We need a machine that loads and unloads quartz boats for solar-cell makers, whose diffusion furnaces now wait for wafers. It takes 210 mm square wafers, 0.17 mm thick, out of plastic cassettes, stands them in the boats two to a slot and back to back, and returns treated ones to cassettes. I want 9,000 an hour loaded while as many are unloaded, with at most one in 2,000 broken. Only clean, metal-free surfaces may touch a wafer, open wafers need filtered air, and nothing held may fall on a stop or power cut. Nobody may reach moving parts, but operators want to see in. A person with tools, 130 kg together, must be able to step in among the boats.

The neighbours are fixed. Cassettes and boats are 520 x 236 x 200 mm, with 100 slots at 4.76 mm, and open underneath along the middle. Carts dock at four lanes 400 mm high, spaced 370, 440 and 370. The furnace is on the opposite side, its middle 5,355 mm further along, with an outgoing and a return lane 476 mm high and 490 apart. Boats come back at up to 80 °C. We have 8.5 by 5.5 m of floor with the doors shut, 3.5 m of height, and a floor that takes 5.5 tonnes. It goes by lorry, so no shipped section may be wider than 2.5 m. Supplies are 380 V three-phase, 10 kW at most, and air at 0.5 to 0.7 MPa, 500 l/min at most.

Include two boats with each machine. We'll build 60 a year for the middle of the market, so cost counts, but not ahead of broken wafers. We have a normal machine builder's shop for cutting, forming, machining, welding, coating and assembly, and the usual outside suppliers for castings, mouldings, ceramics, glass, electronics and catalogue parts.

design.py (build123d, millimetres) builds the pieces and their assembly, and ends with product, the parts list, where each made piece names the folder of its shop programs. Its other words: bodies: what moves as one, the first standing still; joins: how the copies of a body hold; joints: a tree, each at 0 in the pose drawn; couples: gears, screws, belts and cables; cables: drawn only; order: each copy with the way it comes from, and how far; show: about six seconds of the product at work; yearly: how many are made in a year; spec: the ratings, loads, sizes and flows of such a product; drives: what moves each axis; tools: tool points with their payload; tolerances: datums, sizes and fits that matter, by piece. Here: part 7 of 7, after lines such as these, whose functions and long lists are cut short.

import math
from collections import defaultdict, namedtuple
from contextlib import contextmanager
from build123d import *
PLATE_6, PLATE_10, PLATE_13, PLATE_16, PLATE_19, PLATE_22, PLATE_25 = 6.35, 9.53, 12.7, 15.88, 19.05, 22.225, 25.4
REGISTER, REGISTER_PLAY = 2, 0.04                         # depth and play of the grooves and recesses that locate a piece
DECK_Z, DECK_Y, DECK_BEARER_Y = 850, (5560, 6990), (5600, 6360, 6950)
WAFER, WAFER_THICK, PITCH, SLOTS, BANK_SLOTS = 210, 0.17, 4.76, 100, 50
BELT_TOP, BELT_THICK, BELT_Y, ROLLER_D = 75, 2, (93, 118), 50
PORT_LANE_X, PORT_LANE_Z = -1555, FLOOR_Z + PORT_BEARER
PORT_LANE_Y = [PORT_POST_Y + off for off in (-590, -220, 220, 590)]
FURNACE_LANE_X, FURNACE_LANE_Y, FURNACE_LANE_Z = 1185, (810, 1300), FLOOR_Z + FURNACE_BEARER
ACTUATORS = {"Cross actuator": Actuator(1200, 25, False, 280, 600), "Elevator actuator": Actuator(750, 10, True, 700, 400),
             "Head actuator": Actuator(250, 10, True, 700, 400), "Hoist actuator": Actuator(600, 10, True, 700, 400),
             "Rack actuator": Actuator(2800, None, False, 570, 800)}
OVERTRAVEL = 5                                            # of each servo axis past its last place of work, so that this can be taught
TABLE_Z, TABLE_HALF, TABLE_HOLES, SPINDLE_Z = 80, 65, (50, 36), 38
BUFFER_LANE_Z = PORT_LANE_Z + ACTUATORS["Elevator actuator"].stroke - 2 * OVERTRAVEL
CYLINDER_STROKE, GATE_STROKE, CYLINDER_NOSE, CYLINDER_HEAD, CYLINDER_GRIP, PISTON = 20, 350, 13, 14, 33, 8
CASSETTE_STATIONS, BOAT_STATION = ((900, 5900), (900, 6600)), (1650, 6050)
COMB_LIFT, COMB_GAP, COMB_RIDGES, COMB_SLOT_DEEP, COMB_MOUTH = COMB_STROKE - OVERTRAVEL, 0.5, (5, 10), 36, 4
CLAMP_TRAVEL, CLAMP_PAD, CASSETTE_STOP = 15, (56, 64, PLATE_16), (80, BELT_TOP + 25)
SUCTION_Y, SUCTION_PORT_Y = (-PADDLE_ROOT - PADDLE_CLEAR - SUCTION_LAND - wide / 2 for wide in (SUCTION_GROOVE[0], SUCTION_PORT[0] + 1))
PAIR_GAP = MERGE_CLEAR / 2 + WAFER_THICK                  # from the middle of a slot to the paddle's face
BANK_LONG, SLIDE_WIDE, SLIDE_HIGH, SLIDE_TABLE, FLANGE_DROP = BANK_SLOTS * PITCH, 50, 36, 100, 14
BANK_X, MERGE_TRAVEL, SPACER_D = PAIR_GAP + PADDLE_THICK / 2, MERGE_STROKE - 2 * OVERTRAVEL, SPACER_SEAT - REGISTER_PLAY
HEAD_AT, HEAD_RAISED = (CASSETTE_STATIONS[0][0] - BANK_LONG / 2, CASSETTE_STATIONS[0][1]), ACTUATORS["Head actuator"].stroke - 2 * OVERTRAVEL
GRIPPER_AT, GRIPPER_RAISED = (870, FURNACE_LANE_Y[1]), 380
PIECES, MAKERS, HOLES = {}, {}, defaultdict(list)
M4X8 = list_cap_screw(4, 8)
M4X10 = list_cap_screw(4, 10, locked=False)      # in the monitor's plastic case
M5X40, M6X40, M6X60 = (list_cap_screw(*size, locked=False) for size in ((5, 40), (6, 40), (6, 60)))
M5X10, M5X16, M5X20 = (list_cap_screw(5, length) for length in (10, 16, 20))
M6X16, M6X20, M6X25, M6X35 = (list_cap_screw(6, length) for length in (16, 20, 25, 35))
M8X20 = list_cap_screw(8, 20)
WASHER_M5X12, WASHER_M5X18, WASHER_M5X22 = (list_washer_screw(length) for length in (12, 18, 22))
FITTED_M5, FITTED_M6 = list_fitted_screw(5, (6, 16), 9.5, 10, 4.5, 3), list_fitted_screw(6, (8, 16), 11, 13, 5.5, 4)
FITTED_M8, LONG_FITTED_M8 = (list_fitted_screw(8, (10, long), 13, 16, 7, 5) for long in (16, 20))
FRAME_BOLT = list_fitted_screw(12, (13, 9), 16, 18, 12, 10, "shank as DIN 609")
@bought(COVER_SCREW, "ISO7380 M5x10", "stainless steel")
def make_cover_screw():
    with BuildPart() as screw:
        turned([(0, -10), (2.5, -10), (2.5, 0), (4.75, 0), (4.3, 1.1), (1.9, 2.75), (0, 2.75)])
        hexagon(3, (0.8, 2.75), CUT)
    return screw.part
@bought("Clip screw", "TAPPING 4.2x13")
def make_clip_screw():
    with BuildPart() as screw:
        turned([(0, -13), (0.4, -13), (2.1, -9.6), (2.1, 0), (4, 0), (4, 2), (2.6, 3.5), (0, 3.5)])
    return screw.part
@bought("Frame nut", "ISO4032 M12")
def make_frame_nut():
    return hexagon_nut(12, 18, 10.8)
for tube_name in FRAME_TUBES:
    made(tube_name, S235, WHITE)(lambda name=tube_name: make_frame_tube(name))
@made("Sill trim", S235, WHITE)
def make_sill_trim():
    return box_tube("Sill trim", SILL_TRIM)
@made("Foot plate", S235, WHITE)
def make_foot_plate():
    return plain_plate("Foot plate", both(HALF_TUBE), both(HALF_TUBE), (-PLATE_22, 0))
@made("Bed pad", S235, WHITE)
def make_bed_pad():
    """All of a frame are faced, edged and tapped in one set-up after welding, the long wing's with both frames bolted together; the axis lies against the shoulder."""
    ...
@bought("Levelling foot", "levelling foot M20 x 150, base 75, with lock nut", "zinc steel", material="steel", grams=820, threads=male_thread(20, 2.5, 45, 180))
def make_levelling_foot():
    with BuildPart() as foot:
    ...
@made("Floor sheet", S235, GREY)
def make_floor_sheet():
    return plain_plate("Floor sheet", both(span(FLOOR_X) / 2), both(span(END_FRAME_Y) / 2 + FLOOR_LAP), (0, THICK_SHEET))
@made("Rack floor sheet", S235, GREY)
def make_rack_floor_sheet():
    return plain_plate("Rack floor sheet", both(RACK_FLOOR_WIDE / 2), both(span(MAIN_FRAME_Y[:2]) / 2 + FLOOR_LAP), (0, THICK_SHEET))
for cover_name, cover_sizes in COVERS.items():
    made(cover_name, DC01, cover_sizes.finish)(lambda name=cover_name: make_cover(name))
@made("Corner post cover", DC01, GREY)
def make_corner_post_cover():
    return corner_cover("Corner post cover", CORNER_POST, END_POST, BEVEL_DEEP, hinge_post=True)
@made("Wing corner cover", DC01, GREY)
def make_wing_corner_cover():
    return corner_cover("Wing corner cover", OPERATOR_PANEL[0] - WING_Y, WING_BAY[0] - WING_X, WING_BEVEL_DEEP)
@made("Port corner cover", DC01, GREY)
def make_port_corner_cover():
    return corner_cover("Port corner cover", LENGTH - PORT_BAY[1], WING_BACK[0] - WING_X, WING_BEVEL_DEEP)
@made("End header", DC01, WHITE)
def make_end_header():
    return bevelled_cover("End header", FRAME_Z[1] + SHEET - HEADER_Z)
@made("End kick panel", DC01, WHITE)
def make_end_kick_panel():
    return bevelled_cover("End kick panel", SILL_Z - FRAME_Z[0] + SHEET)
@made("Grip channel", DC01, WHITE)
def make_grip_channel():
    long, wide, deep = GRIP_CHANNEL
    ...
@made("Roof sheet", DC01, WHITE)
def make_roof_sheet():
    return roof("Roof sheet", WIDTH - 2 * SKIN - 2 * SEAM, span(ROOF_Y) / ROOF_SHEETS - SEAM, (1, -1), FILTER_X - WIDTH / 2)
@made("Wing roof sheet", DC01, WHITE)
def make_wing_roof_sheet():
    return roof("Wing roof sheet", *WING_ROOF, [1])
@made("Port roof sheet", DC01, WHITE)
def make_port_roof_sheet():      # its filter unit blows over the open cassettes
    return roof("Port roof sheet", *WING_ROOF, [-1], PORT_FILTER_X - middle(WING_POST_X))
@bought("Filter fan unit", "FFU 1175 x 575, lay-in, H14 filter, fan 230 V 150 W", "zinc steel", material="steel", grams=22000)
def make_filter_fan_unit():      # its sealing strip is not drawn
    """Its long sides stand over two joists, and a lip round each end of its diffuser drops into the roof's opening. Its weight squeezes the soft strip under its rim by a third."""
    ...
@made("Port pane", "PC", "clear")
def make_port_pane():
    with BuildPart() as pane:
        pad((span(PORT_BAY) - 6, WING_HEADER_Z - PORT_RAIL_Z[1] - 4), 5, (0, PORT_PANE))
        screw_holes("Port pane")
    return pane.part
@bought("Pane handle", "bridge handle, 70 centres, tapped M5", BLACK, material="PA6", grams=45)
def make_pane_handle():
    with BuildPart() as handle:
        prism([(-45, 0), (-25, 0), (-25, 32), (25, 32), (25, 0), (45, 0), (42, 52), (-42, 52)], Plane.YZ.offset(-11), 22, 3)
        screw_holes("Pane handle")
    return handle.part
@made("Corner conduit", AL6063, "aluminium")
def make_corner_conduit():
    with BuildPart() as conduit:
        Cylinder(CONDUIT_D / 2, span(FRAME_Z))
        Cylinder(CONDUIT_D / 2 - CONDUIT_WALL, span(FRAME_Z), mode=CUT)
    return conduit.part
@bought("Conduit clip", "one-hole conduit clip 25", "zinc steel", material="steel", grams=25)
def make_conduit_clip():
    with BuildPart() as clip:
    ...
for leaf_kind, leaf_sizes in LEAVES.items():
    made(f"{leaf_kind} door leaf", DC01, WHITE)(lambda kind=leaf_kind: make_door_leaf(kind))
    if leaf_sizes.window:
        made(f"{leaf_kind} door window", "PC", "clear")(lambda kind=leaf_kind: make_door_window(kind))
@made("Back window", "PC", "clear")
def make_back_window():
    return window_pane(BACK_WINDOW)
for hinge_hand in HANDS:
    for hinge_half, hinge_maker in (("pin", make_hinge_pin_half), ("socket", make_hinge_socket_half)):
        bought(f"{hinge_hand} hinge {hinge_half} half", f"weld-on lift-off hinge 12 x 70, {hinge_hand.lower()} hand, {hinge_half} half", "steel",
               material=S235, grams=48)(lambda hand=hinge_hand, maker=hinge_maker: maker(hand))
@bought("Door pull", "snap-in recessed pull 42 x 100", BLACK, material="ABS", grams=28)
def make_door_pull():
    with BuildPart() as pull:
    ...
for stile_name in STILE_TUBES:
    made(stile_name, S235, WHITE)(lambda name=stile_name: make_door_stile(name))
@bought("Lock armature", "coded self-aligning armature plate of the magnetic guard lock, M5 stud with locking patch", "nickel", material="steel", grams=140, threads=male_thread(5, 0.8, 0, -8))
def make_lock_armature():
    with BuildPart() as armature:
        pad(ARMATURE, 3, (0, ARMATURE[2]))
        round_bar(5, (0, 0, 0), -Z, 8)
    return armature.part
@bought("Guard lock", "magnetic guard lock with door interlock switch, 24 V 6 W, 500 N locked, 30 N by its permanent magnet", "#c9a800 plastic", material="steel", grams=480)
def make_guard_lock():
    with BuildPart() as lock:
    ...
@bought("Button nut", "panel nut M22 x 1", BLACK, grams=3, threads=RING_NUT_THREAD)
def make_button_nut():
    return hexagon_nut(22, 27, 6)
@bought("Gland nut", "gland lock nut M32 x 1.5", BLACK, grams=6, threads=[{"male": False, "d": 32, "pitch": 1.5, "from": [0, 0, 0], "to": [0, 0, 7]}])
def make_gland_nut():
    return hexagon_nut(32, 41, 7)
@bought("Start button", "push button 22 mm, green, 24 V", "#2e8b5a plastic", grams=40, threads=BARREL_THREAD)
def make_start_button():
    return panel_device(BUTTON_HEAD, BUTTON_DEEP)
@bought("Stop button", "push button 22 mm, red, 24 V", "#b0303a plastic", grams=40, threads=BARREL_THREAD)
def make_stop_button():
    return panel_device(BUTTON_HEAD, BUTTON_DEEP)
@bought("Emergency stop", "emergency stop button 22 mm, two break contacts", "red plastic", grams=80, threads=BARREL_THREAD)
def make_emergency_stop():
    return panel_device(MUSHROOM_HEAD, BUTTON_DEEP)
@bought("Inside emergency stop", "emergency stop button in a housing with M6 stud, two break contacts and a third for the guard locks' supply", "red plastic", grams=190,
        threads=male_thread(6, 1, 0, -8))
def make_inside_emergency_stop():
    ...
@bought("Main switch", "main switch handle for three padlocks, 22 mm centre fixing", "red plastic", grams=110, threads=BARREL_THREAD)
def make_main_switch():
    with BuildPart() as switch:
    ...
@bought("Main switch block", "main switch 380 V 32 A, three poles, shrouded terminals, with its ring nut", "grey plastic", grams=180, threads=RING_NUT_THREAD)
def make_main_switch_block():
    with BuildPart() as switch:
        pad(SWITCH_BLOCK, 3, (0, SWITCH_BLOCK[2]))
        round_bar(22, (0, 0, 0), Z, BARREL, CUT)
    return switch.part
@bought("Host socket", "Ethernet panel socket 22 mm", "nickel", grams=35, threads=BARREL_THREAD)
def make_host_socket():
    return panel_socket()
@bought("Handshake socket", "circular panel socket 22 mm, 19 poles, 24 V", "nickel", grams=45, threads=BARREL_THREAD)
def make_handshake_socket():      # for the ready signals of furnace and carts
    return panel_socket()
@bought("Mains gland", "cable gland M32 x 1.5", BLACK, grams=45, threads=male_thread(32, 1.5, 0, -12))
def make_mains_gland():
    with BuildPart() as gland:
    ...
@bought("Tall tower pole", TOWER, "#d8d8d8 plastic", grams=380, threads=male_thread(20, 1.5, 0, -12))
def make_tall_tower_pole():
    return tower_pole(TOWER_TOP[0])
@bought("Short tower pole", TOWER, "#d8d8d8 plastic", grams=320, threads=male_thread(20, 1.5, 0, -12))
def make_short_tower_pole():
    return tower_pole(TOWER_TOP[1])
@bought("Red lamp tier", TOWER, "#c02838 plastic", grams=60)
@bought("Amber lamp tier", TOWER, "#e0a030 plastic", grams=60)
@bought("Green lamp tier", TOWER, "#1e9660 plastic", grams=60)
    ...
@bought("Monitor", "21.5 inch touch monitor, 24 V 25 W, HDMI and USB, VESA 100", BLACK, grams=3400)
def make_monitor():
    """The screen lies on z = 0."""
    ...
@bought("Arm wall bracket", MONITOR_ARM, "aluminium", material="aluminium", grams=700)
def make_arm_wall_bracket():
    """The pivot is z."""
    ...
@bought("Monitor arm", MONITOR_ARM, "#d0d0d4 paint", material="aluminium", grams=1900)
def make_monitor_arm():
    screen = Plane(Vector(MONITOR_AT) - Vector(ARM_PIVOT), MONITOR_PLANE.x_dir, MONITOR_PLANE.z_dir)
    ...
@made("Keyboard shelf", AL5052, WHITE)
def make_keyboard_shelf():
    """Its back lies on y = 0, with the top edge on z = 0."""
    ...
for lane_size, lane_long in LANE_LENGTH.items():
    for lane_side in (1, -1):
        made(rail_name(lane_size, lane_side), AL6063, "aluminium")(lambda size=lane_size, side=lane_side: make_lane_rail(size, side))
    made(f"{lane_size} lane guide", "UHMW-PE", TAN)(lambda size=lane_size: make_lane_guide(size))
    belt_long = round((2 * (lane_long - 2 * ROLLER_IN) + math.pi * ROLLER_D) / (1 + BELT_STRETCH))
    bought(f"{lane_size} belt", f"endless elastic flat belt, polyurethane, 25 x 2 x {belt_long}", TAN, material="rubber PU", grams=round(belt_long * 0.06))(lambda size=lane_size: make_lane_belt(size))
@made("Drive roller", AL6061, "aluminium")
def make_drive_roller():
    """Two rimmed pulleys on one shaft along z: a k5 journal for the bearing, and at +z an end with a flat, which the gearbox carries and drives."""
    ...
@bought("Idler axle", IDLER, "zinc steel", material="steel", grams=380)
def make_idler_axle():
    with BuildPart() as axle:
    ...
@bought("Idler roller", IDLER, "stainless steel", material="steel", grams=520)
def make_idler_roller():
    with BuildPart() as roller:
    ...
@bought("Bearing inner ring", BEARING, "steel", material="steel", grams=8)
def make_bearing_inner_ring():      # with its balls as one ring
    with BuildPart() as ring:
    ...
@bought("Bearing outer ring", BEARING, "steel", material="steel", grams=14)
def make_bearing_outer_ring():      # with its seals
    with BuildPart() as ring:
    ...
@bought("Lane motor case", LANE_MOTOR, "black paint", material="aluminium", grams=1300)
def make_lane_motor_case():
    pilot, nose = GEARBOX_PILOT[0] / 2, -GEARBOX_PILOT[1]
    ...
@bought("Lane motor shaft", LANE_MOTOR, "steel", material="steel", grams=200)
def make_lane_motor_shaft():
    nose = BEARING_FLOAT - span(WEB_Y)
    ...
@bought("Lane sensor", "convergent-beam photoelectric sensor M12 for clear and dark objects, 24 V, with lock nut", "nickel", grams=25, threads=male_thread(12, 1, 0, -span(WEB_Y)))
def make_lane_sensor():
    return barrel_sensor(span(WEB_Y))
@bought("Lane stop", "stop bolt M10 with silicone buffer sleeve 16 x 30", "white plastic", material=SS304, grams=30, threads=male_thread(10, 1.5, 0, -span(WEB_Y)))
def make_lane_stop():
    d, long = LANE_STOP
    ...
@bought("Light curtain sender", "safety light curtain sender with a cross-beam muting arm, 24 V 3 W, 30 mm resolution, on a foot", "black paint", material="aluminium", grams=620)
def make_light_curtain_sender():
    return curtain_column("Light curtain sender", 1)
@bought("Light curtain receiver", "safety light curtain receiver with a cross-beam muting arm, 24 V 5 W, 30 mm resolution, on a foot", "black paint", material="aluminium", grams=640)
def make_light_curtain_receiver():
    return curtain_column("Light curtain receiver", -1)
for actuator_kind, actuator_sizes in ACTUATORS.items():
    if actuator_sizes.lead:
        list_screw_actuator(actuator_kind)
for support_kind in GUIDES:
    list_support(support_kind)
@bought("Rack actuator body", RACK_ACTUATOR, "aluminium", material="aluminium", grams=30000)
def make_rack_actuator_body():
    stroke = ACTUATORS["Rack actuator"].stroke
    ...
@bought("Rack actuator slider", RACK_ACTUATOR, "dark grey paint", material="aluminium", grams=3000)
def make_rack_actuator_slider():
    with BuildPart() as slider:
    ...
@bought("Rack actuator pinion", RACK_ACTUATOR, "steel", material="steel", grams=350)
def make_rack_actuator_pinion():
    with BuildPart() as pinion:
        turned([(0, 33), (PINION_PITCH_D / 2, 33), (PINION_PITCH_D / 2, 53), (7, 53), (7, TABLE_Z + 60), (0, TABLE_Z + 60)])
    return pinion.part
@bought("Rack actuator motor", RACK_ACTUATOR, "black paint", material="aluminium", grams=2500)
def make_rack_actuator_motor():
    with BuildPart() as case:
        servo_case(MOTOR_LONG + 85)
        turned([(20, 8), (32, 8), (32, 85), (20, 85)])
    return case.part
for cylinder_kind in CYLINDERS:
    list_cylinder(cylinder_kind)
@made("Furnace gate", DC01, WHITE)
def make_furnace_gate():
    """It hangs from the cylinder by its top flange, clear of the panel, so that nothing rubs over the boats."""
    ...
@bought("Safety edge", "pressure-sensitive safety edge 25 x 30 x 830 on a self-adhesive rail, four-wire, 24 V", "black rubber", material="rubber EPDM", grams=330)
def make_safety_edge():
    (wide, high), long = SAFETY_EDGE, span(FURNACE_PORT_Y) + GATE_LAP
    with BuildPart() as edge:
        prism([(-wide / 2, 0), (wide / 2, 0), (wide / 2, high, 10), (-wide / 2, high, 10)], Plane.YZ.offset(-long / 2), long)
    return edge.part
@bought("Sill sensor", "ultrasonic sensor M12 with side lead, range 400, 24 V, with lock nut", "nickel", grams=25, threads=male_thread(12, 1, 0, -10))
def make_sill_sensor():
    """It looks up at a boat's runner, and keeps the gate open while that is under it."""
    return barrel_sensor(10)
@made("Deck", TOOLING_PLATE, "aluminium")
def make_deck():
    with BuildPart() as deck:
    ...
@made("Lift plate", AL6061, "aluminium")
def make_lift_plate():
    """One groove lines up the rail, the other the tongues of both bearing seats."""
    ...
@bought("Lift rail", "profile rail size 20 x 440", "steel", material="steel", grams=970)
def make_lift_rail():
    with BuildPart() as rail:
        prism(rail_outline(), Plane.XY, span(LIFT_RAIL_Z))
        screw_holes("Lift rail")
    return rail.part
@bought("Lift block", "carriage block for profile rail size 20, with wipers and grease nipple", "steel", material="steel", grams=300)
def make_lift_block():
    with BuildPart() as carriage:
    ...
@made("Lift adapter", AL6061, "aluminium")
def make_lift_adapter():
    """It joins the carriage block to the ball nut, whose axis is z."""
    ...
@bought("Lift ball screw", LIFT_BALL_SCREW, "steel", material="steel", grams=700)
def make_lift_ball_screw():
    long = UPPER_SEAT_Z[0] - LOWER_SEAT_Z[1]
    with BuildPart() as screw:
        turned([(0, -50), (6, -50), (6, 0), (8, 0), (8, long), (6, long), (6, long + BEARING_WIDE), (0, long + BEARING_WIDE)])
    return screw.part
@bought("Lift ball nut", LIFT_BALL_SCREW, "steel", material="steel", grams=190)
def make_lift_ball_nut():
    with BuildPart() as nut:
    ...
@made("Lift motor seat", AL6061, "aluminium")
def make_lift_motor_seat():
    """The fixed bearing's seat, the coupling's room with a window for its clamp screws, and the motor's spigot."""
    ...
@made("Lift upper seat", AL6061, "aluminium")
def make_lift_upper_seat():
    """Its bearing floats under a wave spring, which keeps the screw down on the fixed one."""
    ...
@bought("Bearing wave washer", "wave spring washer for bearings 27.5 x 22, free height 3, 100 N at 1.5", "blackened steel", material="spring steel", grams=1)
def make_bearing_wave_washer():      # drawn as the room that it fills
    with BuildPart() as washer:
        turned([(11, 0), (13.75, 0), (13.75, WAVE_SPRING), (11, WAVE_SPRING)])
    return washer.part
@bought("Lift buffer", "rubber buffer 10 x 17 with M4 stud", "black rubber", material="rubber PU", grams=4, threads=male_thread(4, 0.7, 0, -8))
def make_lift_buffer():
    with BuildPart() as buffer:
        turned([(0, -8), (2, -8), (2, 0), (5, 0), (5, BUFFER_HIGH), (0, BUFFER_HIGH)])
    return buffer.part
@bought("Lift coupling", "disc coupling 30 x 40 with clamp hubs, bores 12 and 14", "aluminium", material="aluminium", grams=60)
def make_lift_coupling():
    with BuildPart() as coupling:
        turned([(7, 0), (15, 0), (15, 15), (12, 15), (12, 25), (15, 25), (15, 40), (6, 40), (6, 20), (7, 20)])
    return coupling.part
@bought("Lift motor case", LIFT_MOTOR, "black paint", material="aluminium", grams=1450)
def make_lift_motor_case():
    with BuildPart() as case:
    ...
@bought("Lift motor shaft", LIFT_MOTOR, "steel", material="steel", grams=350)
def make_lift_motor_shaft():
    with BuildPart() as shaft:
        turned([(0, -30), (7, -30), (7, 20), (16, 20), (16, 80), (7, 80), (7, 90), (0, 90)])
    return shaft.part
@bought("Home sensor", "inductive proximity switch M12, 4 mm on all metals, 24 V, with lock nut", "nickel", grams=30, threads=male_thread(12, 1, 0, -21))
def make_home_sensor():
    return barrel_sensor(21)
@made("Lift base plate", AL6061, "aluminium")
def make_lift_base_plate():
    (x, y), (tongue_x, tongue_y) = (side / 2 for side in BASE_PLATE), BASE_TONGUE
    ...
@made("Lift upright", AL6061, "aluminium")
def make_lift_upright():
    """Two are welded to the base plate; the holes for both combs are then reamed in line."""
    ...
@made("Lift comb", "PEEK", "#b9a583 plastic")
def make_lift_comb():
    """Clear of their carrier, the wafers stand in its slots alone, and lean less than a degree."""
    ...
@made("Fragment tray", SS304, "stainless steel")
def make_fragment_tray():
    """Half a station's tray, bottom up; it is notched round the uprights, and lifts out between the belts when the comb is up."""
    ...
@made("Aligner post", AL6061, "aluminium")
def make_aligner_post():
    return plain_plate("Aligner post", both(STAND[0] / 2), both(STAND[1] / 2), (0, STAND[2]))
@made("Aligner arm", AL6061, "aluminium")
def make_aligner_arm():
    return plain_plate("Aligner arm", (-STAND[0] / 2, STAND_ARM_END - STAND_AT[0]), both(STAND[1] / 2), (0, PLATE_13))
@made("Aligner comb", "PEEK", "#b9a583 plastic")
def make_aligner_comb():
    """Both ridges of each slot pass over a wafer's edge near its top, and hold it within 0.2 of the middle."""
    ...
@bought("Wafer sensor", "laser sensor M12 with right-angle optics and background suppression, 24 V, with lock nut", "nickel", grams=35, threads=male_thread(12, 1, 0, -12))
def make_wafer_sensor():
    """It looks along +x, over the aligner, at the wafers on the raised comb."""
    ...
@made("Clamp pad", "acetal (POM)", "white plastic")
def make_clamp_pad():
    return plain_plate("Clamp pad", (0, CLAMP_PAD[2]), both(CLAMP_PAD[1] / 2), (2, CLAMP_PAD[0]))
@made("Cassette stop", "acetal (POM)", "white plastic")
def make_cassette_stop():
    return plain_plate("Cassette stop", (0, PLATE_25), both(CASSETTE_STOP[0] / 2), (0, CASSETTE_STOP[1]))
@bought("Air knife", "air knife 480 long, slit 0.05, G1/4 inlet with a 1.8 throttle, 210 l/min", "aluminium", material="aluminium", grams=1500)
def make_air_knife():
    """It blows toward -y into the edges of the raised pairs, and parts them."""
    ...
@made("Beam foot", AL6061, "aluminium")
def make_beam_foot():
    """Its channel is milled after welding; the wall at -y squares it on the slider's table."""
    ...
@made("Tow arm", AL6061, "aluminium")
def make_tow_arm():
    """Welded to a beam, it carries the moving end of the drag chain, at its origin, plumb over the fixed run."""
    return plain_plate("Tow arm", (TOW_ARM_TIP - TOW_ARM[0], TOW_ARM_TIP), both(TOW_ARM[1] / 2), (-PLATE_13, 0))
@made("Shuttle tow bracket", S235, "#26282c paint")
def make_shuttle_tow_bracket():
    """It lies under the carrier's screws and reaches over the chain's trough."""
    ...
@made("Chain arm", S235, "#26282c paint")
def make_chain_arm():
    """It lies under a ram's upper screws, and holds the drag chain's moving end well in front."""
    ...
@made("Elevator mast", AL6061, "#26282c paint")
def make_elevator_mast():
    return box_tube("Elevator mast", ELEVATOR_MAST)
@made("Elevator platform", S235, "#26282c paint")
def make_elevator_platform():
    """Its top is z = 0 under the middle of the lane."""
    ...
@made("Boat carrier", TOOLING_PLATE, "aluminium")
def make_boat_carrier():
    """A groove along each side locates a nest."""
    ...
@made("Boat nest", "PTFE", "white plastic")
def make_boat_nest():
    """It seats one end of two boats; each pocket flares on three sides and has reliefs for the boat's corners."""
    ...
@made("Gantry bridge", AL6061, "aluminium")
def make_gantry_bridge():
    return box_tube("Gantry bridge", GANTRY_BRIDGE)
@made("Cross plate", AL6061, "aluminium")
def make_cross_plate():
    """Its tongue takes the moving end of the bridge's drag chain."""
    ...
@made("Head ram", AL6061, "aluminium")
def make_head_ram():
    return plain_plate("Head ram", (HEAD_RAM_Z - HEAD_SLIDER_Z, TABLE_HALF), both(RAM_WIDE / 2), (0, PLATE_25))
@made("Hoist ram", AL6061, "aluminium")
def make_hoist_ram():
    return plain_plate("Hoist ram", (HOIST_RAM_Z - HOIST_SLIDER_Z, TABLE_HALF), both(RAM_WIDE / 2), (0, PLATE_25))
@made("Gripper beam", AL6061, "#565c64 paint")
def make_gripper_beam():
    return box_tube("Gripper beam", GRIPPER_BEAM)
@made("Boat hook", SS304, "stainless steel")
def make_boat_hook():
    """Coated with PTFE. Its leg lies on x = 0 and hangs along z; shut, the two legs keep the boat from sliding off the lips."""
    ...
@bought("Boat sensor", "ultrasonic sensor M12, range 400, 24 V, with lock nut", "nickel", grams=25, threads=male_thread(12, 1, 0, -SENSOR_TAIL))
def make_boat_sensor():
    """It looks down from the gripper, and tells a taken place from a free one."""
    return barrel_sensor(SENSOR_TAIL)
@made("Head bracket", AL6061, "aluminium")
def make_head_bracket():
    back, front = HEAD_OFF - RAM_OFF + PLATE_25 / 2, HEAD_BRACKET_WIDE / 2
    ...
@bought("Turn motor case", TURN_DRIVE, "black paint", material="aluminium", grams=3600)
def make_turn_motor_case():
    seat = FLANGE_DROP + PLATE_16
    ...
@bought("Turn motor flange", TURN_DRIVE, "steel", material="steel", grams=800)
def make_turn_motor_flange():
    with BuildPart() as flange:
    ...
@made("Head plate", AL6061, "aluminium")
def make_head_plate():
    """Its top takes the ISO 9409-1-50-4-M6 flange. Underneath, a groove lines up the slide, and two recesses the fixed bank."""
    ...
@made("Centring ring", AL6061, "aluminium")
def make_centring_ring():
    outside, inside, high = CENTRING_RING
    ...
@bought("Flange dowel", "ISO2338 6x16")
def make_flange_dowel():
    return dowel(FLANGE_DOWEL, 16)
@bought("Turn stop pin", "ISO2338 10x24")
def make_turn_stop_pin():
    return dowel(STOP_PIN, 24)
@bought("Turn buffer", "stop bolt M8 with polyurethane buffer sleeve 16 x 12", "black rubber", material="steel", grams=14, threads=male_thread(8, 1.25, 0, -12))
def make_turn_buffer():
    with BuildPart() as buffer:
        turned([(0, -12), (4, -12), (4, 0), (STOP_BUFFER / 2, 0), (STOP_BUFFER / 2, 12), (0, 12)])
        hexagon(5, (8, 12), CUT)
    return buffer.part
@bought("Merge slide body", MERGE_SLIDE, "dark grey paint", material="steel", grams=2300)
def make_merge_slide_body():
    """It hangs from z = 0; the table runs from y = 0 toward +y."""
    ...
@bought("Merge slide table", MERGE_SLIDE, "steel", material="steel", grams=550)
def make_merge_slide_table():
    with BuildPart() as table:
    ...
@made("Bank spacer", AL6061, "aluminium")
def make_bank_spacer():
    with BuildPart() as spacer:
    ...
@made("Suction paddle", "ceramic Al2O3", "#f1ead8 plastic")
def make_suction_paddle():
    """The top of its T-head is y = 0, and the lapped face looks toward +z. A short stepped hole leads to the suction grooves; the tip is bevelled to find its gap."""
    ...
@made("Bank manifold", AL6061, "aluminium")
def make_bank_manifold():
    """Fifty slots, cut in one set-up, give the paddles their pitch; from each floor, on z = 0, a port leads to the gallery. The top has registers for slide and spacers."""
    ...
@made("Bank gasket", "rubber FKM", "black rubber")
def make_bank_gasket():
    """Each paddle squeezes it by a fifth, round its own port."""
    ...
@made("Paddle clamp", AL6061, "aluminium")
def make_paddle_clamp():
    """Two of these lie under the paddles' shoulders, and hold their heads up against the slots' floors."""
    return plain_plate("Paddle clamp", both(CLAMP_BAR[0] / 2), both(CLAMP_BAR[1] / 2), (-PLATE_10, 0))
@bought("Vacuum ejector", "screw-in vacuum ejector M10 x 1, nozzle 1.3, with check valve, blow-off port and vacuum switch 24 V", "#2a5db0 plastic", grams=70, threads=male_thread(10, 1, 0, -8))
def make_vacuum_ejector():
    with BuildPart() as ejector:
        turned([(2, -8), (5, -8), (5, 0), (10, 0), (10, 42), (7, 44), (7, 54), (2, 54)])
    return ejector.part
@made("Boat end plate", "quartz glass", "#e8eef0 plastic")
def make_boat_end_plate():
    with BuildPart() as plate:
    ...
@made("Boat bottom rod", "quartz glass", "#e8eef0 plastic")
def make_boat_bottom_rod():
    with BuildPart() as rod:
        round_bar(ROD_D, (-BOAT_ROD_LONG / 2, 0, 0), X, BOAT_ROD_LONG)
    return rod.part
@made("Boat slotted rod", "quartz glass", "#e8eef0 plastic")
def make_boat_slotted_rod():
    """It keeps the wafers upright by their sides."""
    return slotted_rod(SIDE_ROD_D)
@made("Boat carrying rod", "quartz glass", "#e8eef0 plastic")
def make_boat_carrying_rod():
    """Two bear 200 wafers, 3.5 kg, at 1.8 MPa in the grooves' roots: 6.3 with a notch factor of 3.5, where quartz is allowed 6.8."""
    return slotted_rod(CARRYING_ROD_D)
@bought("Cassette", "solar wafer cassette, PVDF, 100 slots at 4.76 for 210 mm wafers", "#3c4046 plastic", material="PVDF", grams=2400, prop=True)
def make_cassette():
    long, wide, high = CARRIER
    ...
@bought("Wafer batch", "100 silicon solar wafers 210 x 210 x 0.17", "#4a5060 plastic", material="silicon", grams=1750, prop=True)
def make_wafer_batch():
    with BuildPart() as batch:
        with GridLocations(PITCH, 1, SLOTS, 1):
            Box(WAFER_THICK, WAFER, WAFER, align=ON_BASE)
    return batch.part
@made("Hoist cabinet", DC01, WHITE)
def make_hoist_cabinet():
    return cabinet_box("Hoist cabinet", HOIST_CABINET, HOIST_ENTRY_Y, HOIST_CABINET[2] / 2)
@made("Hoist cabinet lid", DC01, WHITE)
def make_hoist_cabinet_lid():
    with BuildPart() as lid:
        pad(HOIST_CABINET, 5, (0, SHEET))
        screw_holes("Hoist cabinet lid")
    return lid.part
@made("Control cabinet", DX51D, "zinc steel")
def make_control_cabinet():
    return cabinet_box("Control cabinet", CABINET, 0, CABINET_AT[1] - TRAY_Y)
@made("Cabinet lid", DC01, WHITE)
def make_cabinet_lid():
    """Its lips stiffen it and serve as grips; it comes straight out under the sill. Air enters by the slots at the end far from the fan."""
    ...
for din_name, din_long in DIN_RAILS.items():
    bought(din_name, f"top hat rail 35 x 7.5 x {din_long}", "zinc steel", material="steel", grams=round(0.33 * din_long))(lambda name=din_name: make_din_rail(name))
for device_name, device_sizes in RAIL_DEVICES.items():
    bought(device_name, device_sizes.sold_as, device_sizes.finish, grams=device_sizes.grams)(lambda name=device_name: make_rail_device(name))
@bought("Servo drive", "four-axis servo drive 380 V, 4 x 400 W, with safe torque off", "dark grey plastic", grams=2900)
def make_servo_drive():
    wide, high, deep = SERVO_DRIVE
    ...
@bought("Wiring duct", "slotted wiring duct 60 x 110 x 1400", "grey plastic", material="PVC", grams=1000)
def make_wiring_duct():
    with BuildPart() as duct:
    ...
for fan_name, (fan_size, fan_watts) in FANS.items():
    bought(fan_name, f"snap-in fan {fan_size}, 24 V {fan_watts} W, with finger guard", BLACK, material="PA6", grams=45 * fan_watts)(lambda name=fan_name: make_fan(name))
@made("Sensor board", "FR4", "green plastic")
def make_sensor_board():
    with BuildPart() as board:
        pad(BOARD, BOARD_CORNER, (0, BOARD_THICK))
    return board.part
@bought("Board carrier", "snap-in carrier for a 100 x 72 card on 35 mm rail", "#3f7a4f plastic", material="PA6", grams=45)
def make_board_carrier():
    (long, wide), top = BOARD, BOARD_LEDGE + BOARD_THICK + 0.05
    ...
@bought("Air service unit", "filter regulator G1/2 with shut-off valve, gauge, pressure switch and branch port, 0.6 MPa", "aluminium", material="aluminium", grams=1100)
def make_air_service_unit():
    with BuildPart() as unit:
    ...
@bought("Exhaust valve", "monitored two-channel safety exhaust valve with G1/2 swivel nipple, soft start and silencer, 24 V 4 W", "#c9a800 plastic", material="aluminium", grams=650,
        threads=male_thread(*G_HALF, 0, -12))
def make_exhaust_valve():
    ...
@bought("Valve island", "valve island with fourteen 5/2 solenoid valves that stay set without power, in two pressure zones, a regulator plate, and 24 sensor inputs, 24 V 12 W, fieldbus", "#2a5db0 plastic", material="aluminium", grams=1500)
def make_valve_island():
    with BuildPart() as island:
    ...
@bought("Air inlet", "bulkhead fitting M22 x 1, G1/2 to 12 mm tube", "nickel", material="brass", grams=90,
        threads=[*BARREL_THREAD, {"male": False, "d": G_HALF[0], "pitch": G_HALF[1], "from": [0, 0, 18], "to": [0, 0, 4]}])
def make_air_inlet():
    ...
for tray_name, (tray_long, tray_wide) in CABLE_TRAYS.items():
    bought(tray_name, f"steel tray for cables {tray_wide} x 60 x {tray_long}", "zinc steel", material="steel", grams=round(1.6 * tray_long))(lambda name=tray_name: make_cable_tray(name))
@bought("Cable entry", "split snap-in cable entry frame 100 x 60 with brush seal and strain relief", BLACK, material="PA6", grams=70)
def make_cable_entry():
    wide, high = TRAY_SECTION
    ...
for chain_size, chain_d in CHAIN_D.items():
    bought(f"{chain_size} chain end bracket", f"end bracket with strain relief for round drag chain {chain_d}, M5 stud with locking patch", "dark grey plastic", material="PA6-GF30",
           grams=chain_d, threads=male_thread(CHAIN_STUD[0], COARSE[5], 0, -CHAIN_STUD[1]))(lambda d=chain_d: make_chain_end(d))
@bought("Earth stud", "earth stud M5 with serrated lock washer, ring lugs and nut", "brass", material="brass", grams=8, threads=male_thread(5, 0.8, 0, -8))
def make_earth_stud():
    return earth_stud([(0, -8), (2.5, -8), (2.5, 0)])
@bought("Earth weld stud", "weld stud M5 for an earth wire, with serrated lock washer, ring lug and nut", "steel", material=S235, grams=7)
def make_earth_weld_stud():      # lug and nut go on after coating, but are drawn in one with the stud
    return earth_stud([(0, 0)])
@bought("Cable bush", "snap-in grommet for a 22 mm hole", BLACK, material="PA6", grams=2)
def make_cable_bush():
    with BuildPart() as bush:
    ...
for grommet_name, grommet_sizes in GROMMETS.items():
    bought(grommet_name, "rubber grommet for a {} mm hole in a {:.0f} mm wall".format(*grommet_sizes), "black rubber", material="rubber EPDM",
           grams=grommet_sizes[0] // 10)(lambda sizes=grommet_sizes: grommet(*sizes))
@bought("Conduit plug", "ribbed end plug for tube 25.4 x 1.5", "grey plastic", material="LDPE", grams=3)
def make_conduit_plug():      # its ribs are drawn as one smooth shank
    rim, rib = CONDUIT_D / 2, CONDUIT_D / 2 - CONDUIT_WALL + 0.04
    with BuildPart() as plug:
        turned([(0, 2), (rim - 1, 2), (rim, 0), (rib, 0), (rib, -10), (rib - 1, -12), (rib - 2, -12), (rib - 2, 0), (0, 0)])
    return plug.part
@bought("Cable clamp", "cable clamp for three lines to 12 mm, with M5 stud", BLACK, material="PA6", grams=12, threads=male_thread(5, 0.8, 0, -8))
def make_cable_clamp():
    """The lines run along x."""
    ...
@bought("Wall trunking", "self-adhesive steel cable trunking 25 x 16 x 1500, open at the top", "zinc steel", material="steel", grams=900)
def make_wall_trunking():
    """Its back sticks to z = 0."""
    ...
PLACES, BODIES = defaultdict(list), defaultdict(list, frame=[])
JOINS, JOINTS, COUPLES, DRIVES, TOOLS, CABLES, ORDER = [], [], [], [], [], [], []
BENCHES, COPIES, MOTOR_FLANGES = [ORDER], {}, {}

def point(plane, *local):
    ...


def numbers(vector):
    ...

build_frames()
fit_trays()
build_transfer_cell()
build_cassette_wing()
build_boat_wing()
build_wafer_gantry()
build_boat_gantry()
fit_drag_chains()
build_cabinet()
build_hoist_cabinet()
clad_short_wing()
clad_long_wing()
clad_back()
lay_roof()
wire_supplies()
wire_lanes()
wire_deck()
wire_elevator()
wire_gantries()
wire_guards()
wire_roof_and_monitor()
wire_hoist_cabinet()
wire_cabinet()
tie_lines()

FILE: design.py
def copies(name):
    shape = MAKERS[name]()
    return [place * shape for place in PLACES[name]]


if __name__ == "__main__":
    assembly = Compound(children=[
        *copies("Cap screw M4x8, thread lock"),  # Cap screw M4x8, thread lock
        *copies("Cap screw M4x10"),  # Cap screw M4x10
        *copies("Cap screw M5x40"),  # Cap screw M5x40
        *copies("Cap screw M6x40"),  # Cap screw M6x40
        *copies("Cap screw M6x60"),  # Cap screw M6x60
        *copies("Cap screw M5x10, thread lock"),  # Cap screw M5x10, thread lock
        *copies("Cap screw M5x16, thread lock"),  # Cap screw M5x16, thread lock
        *copies("Cap screw M5x20, thread lock"),  # Cap screw M5x20, thread lock
        *copies("Cap screw M6x16, thread lock"),  # Cap screw M6x16, thread lock
        *copies("Cap screw M6x20, thread lock"),  # Cap screw M6x20, thread lock
        *copies("Cap screw M6x25, thread lock"),  # Cap screw M6x25, thread lock
        *copies("Cap screw M6x35, thread lock"),  # Cap screw M6x35, thread lock
        *copies("Cap screw M8x20, thread lock"),  # Cap screw M8x20, thread lock
        *copies("Washer screw M5x12"),  # Washer screw M5x12
        *copies("Washer screw M5x18"),  # Washer screw M5x18
        *copies("Washer screw M5x22"),  # Washer screw M5x22
        *copies("Fitted screw 6x16, thread lock"),  # Fitted screw 6x16, thread lock
        *copies("Fitted screw 8x16, thread lock"),  # Fitted screw 8x16, thread lock
        *copies("Fitted screw 10x16, thread lock"),  # Fitted screw 10x16, thread lock
        *copies("Fitted screw 10x20, thread lock"),  # Fitted screw 10x20, thread lock
        *copies("Fitted screw 13x9, thread lock"),  # Fitted screw 13x9, thread lock
        *copies("Cover screw, thread lock"),  # Cover screw, thread lock
        *copies("Clip screw"),  # Clip screw
        *copies("Frame nut"),  # Frame nut
        *copies("Frame post"),  # Frame post
        *copies("Joint post"),  # Joint post
        *copies("Cross rail"),  # Cross rail
        *copies("Wall cross rail"),  # Wall cross rail
        *copies("Near bay rail"),  # Near bay rail
        *copies("Far bay rail"),  # Far bay rail
        *copies("Cell rail"),  # Cell rail
        *copies("Rack beam"),  # Rack beam
        *copies("Deck bearer"),  # Deck bearer
        *copies("Rack rail"),  # Rack rail
        *copies("Rack leg"),  # Rack leg
        *copies("Near runway"),  # Near runway
        *copies("Far runway"),  # Far runway
        *copies("Cell runway"),  # Cell runway
        *copies("Hinge post"),  # Hinge post
        *copies("Back jamb"),  # Back jamb
        *copies("Furnace lane bearer"),  # Furnace lane bearer
        *copies("Runway bracket"),  # Runway bracket
        *copies("Gate hanger"),  # Gate hanger
        *copies("Main roof joist"),  # Main roof joist
        *copies("End roof joist"),  # End roof joist
        *copies("Wing roof joist"),  # Wing roof joist
        *copies("Floor joist"),  # Floor joist
        *copies("Wing cross rail"),  # Wing cross rail
        *copies("Wing side rail"),  # Wing side rail
        *copies("Elevator track"),  # Elevator track
        *copies("Port lane bearer"),  # Port lane bearer
        *copies("Port post"),  # Port post
        *copies("Jamb"),  # Jamb
        *copies("Pane sill"),  # Pane sill
        *copies("Buffer leg"),  # Buffer leg
        *copies("Buffer arm"),  # Buffer arm
        *copies("Sill trim"),  # Sill trim
        *copies("Foot plate"),  # Foot plate
        *copies("Bed pad"),  # Bed pad
        *copies("Levelling foot"),  # Levelling foot
        *copies("Floor sheet"),  # Floor sheet
        *copies("Rack floor sheet"),  # Rack floor sheet
        *copies("Middle post cover"),  # Middle post cover
        *copies("Inner post cover"),  # Inner post cover
        *copies("Narrow post cover"),  # Narrow post cover
        *copies("Near fascia"),  # Near fascia
        *copies("Far fascia"),  # Far fascia
        *copies("Near kick panel"),  # Near kick panel
        *copies("Far kick panel"),  # Far kick panel
        *copies("Button mullion"),  # Button mullion
        *copies("Wing header"),  # Wing header
        *copies("Wing mullion"),  # Wing mullion
        *copies("Cabinet panel"),  # Cabinet panel
        *copies("Port fascia"),  # Port fascia
        *copies("Operator panel"),  # Operator panel
        *copies("Operator kick panel"),  # Operator kick panel
        *copies("Port rail cover"),  # Port rail cover
        *copies("Port kick panel"),  # Port kick panel
        *copies("Wing back panel"),  # Wing back panel
        *copies("Wing kick panel"),  # Wing kick panel
        *copies("Back panel"),  # Back panel
        *copies("Rear fascia"),  # Rear fascia
        *copies("Rear panel"),  # Rear panel
        *copies("Furnace port panel"),  # Furnace port panel
        *copies("Service panel"),  # Service panel
        *copies("Corner post cover"),  # Corner post cover
        *copies("Wing corner cover"),  # Wing corner cover
        *copies("Port corner cover"),  # Port corner cover
        *copies("End header"),  # End header
        *copies("End kick panel"),  # End kick panel
        *copies("Grip channel"),  # Grip channel
        *copies("Roof sheet"),  # Roof sheet
        *copies("Wing roof sheet"),  # Wing roof sheet
        *copies("Port roof sheet"),  # Port roof sheet
        *copies("Filter fan unit"),  # Filter fan unit
        *copies("Port pane"),  # Port pane
        *copies("Pane handle"),  # Pane handle
        *copies("Corner conduit"),  # Corner conduit
        *copies("Conduit clip"),  # Conduit clip
        *copies("Wide door leaf"),  # Wide door leaf
        *copies("Wide door window"),  # Wide door window
        *copies("Narrow door leaf"),  # Narrow door leaf
        *copies("Narrow door window"),  # Narrow door window
        *copies("End door leaf"),  # End door leaf
        *copies("End door window"),  # End door window
        *copies("Wing door leaf"),  # Wing door leaf
        *copies("Wing door window"),  # Wing door window
        *copies("Back door leaf"),  # Back door leaf
        *copies("Back window"),  # Back window
        *copies("Left hinge pin half"),  # Left hinge pin half
        *copies("Left hinge socket half"),  # Left hinge socket half
        *copies("Right hinge pin half"),  # Right hinge pin half
        *copies("Right hinge socket half"),  # Right hinge socket half
        *copies("Door pull"),  # Door pull
        *copies("Door stile"),  # Door stile
        *copies("Wing door stile"),  # Wing door stile
        *copies("Back door stile"),  # Back door stile
        *copies("Lock armature"),  # Lock armature
        *copies("Guard lock"),  # Guard lock
        *copies("Button nut"),  # Button nut
        *copies("Gland nut"),  # Gland nut
        *copies("Start button"),  # Start button
        *copies("Stop button"),  # Stop button
        *copies("Emergency stop"),  # Emergency stop
        *copies("Inside emergency stop"),  # Inside emergency stop
        *copies("Main switch"),  # Main switch
        *copies("Main switch block"),  # Main switch block
        *copies("Host socket"),  # Host socket
        *copies("Handshake socket"),  # Handshake socket
        *copies("Mains gland"),  # Mains gland
        *copies("Tall tower pole"),  # Tall tower pole
        *copies("Short tower pole"),  # Short tower pole
        *copies("Blue lamp tier"),  # Blue lamp tier
        *copies("Green lamp tier"),  # Green lamp tier
        *copies("Amber lamp tier"),  # Amber lamp tier
        *copies("Red lamp tier"),  # Red lamp tier
        *copies("Monitor"),  # Monitor
        *copies("Arm wall bracket"),  # Arm wall bracket
        *copies("Monitor arm"),  # Monitor arm
        *copies("Keyboard shelf"),  # Keyboard shelf
        *copies("Long lane sensor side"),  # Long lane sensor side
        *copies("Long lane motor side"),  # Long lane motor side
        *copies("Long lane guide"),  # Long lane guide
        *copies("Long belt"),  # Long belt
        *copies("Middle lane sensor side"),  # Middle lane sensor side
        *copies("Middle lane motor side"),  # Middle lane motor side
        *copies("Middle lane guide"),  # Middle lane guide
        *copies("Middle belt"),  # Middle belt
        *copies("Short lane sensor side"),  # Short lane sensor side
        *copies("Short lane motor side"),  # Short lane motor side
        *copies("Short lane guide"),  # Short lane guide
        *copies("Short belt"),  # Short belt
        *copies("Drive roller"),  # Drive roller
        *copies("Idler axle"),  # Idler axle
        *copies("Idler roller"),  # Idler roller
        *copies("Bearing inner ring"),  # Bearing inner ring
        *copies("Bearing outer ring"),  # Bearing outer ring
        *copies("Lane motor case"),  # Lane motor case
        *copies("Lane motor shaft"),  # Lane motor shaft
        *copies("Lane sensor"),  # Lane sensor
        *copies("Lane stop"),  # Lane stop
        *copies("Light curtain sender"),  # Light curtain sender
        *copies("Light curtain receiver"),  # Light curtain receiver
        *copies("Cross actuator body"),  # Cross actuator body
        *copies("Cross actuator slider"),  # Cross actuator slider
        *copies("Cross actuator spindle"),  # Cross actuator spindle
        *copies("Elevator actuator body"),  # Elevator actuator body
        *copies("Elevator actuator slider"),  # Elevator actuator slider
        *copies("Elevator actuator spindle"),  # Elevator actuator spindle
        *copies("Head actuator body"),  # Head actuator body
        *copies("Head actuator slider"),  # Head actuator slider
        *copies("Head actuator spindle"),  # Head actuator spindle
        *copies("Hoist actuator body"),  # Hoist actuator body
        *copies("Hoist actuator slider"),  # Hoist actuator slider
        *copies("Hoist actuator spindle"),  # Hoist actuator spindle
        *copies("Short support body"),  # Short support body
        *copies("Short support slider"),  # Short support slider
        *copies("Long support body"),  # Long support body
        *copies("Long support slider"),  # Long support slider
        *copies("Mast support body"),  # Mast support body
        *copies("Mast support slider"),  # Mast support slider
        *copies("Rack actuator body"),  # Rack actuator body
        *copies("Rack actuator slider"),  # Rack actuator slider
        *copies("Rack actuator pinion"),  # Rack actuator pinion
        *copies("Rack actuator motor"),  # Rack actuator motor
        *copies("Cylinder body"),  # Cylinder body
        *copies("Cylinder rod"),  # Cylinder rod
        *copies("Hook cylinder body"),  # Hook cylinder body
        *copies("Hook cylinder rod"),  # Hook cylinder rod
        *copies("Gate cylinder body"),  # Gate cylinder body
        *copies("Gate cylinder rod"),  # Gate cylinder rod
        *copies("Furnace gate"),  # Furnace gate
        *copies("Safety edge"),  # Safety edge
        *copies("Sill sensor"),  # Sill sensor
        *copies("Deck"),  # Deck
        *copies("Lift plate"),  # Lift plate
        *copies("Lift rail"),  # Lift rail
        *copies("Lift block"),  # Lift block
        *copies("Lift adapter"),  # Lift adapter
        *copies("Lift ball screw"),  # Lift ball screw
        *copies("Lift ball nut"),  # Lift ball nut
        *copies("Lift motor seat"),  # Lift motor seat
        *copies("Lift upper seat"),  # Lift upper seat
        *copies("Bearing wave washer"),  # Bearing wave washer
        *copies("Lift buffer"),  # Lift buffer
        *copies("Lift coupling"),  # Lift coupling
        *copies("Lift motor case"),  # Lift motor case
        *copies("Lift motor shaft"),  # Lift motor shaft
        *copies("Home sensor"),  # Home sensor
        *copies("Lift base plate"),  # Lift base plate
        *copies("Lift upright"),  # Lift upright
        *copies("Lift comb"),  # Lift comb
        *copies("Fragment tray"),  # Fragment tray
        *copies("Aligner post"),  # Aligner post
        *copies("Aligner arm"),  # Aligner arm
        *copies("Aligner comb"),  # Aligner comb
        *copies("Wafer sensor"),  # Wafer sensor
        *copies("Clamp pad"),  # Clamp pad
        *copies("Cassette stop"),  # Cassette stop
        *copies("Air knife"),  # Air knife
        *copies("Beam foot"),  # Beam foot
        *copies("Tow arm"),  # Tow arm
        *copies("Shuttle tow bracket"),  # Shuttle tow bracket
        *copies("Chain arm"),  # Chain arm
        *copies("Elevator mast"),  # Elevator mast
        *copies("Elevator platform"),  # Elevator platform
        *copies("Boat carrier"),  # Boat carrier
        *copies("Boat nest"),  # Boat nest
        *copies("Gantry bridge"),  # Gantry bridge
        *copies("Cross plate"),  # Cross plate
        *copies("Head ram"),  # Head ram
        *copies("Hoist ram"),  # Hoist ram
        *copies("Gripper beam"),  # Gripper beam
        *copies("Boat hook"),  # Boat hook
        *copies("Boat sensor"),  # Boat sensor
        *copies("Head bracket"),  # Head bracket
        *copies("Turn motor case"),  # Turn motor case
        *copies("Turn motor flange"),  # Turn motor flange
        *copies("Head plate"),  # Head plate
        *copies("Centring ring"),  # Centring ring
        *copies("Flange dowel"),  # Flange dowel
        *copies("Turn stop pin"),  # Turn stop pin
        *copies("Turn buffer"),  # Turn buffer
        *copies("Merge slide body"),  # Merge slide body
        *copies("Merge slide table"),  # Merge slide table
        *copies("Bank spacer"),  # Bank spacer
        *copies("Suction paddle"),  # Suction paddle
        *copies("Bank manifold"),  # Bank manifold
        *copies("Bank gasket"),  # Bank gasket
        *copies("Paddle clamp"),  # Paddle clamp
        *copies("Vacuum ejector"),  # Vacuum ejector
        *copies("Boat end plate"),  # Boat end plate
        *copies("Boat bottom rod"),  # Boat bottom rod
        *copies("Boat slotted rod"),  # Boat slotted rod
        *copies("Boat carrying rod"),  # Boat carrying rod
        *copies("Cassette"),  # Cassette
        *copies("Wafer batch"),  # Wafer batch
        *copies("Hoist cabinet"),  # Hoist cabinet
        *copies("Hoist cabinet lid"),  # Hoist cabinet lid
        *copies("Control cabinet"),  # Control cabinet
        *copies("Cabinet lid"),  # Cabinet lid
        *copies("DIN rail"),  # DIN rail
        *copies("Short DIN rail"),  # Short DIN rail
        *copies("Circuit breakers"),  # Circuit breakers
        *copies("Contactor"),  # Contactor
        *copies("Power supply"),  # Power supply
        *copies("Lane supply"),  # Lane supply
        *copies("Fuse module"),  # Fuse module
        *copies("Computer"),  # Computer
        *copies("Safety relay"),  # Safety relay
        *copies("Controller"),  # Controller
        *copies("Terminal row"),  # Terminal row
        *copies("Servo drive"),  # Servo drive
        *copies("Wiring duct"),  # Wiring duct
        *copies("Cabinet fan"),  # Cabinet fan
        *copies("Hoist cabinet fan"),  # Hoist cabinet fan
        *copies("Sensor board"),  # Sensor board
        *copies("Board carrier"),  # Board carrier
        *copies("Air service unit"),  # Air service unit
        *copies("Exhaust valve"),  # Exhaust valve
        *copies("Valve island"),  # Valve island
        *copies("Air inlet"),  # Air inlet
        *copies("Floor tray"),  # Floor tray
        *copies("Short tray"),  # Short tray
        *copies("Runway tray"),  # Runway tray
        *copies("Shuttle tray"),  # Shuttle tray
        *copies("Cable entry"),  # Cable entry
        *copies("Large chain end bracket"),  # Large chain end bracket
        *copies("Small chain end bracket"),  # Small chain end bracket
        *copies("Earth stud"),  # Earth stud
        *copies("Earth weld stud"),  # Earth weld stud
        *copies("Cable bush"),  # Cable bush
        *copies("Tube grommet"),  # Tube grommet
        *copies("Trough grommet"),  # Trough grommet
        *copies("Deck grommet"),  # Deck grommet
        *copies("Conduit plug"),  # Conduit plug
        *copies("Cable clamp"),  # Cable clamp
        *copies("Wall trunking"),  # Wall trunking
    ])

HOOKS_SHUT, HOOKS_OPEN = ({"near hook": value, "far hook": value} for value in (-CYLINDER_STROKE, 0))
SHUTTLE_TRAVEL, HOIST_TOP = ACTUATORS["Rack actuator"].stroke - 2 * OVERTRAVEL, ACTUATORS["Hoist actuator"].stroke - 2 * OVERTRAVEL - GRIPPER_RAISED
HOIST_AT_SHUTTLE = DECK_Z + TABLE_Z + PLATE_19 - REGISTER + PLATE_13 - FURNACE_LANE_Z - BELT_TOP - GRIPPER_RAISED


def passage(medium, bar, bore, inlet, outlet):
    """Each mouth is a copy and a point on it."""
    mouths = [numbers(point(COPIES[name].plane, *spot)) for name, spot in (inlet, outlet)]
    return {"of": medium, "bar": bar, "bore": bore, "in": mouths[0], "out": mouths[1]}

FLOWS = [passage("air", 6, 8, ("Air inlet-1", (0, 0, 16)), ("Air inlet-1", (0, 0, -24))),
         passage("air", 6, 8, ("Air service unit-1", (43, 0, 38)), ("Air service unit-1", (-43, 0, 38))),
         *(passage("air", -0.6, 0.8, (f"Suction paddle-{k * BANK_SLOTS - 10}", (0, SUCTION_PORT_Y, 0.3)), (f"Vacuum ejector-{k}", (0, 0, 52))) for k in (1, 2))]

product = {
    "name": "Quartz boat loading and unloading machine",
    "yearly": 60,
    "pieces": PIECES,
    "bodies": BODIES,
    "joins": JOINS,
    "joints": JOINTS,
    "couples": COUPLES,
    "drives": DRIVES,
    "tools": TOOLS,
    # Mains, 380 V three-phase, five cores, fused at 25 A by the works; the machine draws 18 A at most: gland, main switch, breakers.
    #   The earth core is bonded, each by a stud of its own, to the three frames, both cabinets, their lids and the service panel.
    # 380 V 20 A breaker, two contactors in series, terminals, the lane supply and four servo drives. One hybrid cable (power, encoder, brake, limit switches) to each motor:
    #   drive 1: the three comb lifts, boat shuttle;   drive 2: elevator traverse, elevator lift, bank merge;
    #   drive 3: head x, y, z and turn;                drive 4, in the hoist's cabinet behind its own terminals: hoist x, y and z.
    # Lane supply, 24 V 40 A, dead when the contactors drop. Four fused outputs of 10 A, joined by the fieldbus at the terminals: buffer and port lanes 1 and 2; port lanes 3 and 4
    #   and elevator lane; work lanes; furnace lanes. A motor takes 1.7 A, 2.5 A at its peak: 7.5 A an output at most. The drivers read the lane and sill sensors.
    # 230 V 6 A breakers: one for the five filter fans (3.3 A), one for the 24 V 20 A control supply.
    # Control 24 V, 290 W, through the electronic fuses, one channel to each lead, and the terminals: controller, computer, touch monitor (video and USB from the computer),
    #   safety relay, light curtains, eleven guard locks, six motor brakes, exhaust valve, valve island, sensor board, the three cabinet fans.
    # Controller: fieldbus to the drives and the terminals; from there 24 V and bus in one cable to the valve island (0.5 A), which reads the reed switches,
    #   the three wafer sensors and the boat sensor. The host's network and the handshake of furnace and carts end at two sockets in the service panel.
    # Sensor board, 24 V 0.5 A, RS-485 to the controller: three home sensors in, two signal towers out.
    # Safety: two strings of guard locks, buttons and emergency stops reach the relay by the terminals; the operator's stop, the four port lanes' light curtains and the gate's
    #   safety edge directly. It drops both contactors and the exhaust valve: servos and belts stop, cylinders are vented, brakes and the rod locks of gate and hooks close.
    #   The two stops inside also cut the locks' supply, so that every door can be pushed open. A curtain is muted only while a cassette breaks both of its crossed beams;
    #   an outgoing cassette is stopped as it clears the field, 90 from the lane's end. The gate opens only on the furnace's ready signal, with drive 4 in safe torque off
    #   until it is shut again, and shuts only with both sill sensors clear.
    # Air, 0.6 MPa, 400 l/min at most (ejectors 160, air knife 210): inlet, service unit, exhaust valve, valve island; a loom with hoses and switch lead to each of eight cylinders,
    #   a hose to the air knife. The gate shuts at 0.15 MPa, with 105 N. The zone of the two ejectors (suction and blow-off) is fed ahead of the exhaust valve, so that
    #   a stop drops no wafer. One valve is spare.
    "cables": CABLES,
    "order": ORDER,
    "tolerances": {"together": [["Joint post", "Joint post"], ["Cell rail", "Wing side rail"]]},
    "show": [
        {"move": {"cassette 1 clamp": CLAMP_TRAVEL, "cassette 1 comb": COMB_LIFT, "elevator lift": PORT_LANE_Z - BUFFER_LANE_Z, "furnace gate": -GATE_STROKE}, "seconds": 0.8},
        {"move": {"cassette 1 aligner": CYLINDER_STROKE, "furnace lane": 720}, "seconds": 0.3},
        {"move": {"head z": -HEAD_RAISED, "port lane 4": 720, "furnace gate": 0}, "seconds": 0.5},
        {"move": {"head x": WAFER_THICK / 2 - PAIR_GAP, "cassette 1 aligner": 0}, "seconds": 0.2},
        {"move": {"head z": 0, "hoist z": -GRIPPER_RAISED, "work lane 2": 720}, "seconds": 0.5},
        {"move": {"head turn": 180, "head x": -BANK_LONG, "head y": MERGE_TRAVEL, **HOOKS_SHUT, "elevator traverse": PORT_LANE_Y[-1] - PORT_LANE_Y[0]}, "seconds": 0.9},
        {"move": {"head z": -HEAD_RAISED, **HOOKS_OPEN, "port lane 1": -720}, "seconds": 0.4},
        {"move": {"head z": 0, "hoist z": HOIST_TOP, "elevator lift": 0}, "seconds": 0.5},
        {"move": {"bank merge": MERGE_TRAVEL, "head x": HEAD_AT[0] - BOAT_STATION[0] + BANK_LONG / 2, "head y": HEAD_AT[1] - BOAT_STATION[1], "boat comb": COMB_LIFT,
                  "cassette 1 comb": 0, "hoist x": GRIPPER_AT[0] - BOAT_STATION[0]}, "seconds": 0.9},
        {"move": {"head z": -HEAD_RAISED, "boat aligner": CYLINDER_STROKE, "buffer lane": -720}, "seconds": 0.4},
        {"move": {"head z": 0, "boat aligner": 0, "boat comb": 0}, "seconds": 0.6},
        {"move": {"boat shuttle": SHUTTLE_TRAVEL, "hoist y": BOAT_STATION[1] - SHUTTLE_TRAVEL - GRIPPER_AT[1], "elevator traverse": 0}, "seconds": 1.2},
        {"move": {"hoist z": HOIST_AT_SHUTTLE}, "seconds": 0.4},
        {"move": HOOKS_SHUT, "seconds": 0.3},
    ],
    "spec": {"grams": 4200000, "volts": 380, "watts": 8000, "bar": 6, "ip": 20, "wafer": WAFER, "range_c": [20, 80],
             "mates": [["Filter fan unit-1", "FFU"], ["Monitor arm-1", "VESA 100"], ["Air inlet-1", "G1/2"]],
             "vacuum": ["Bank manifold-1", "Bank manifold-2"], "mbar": 400, "flows": FLOWS},
}
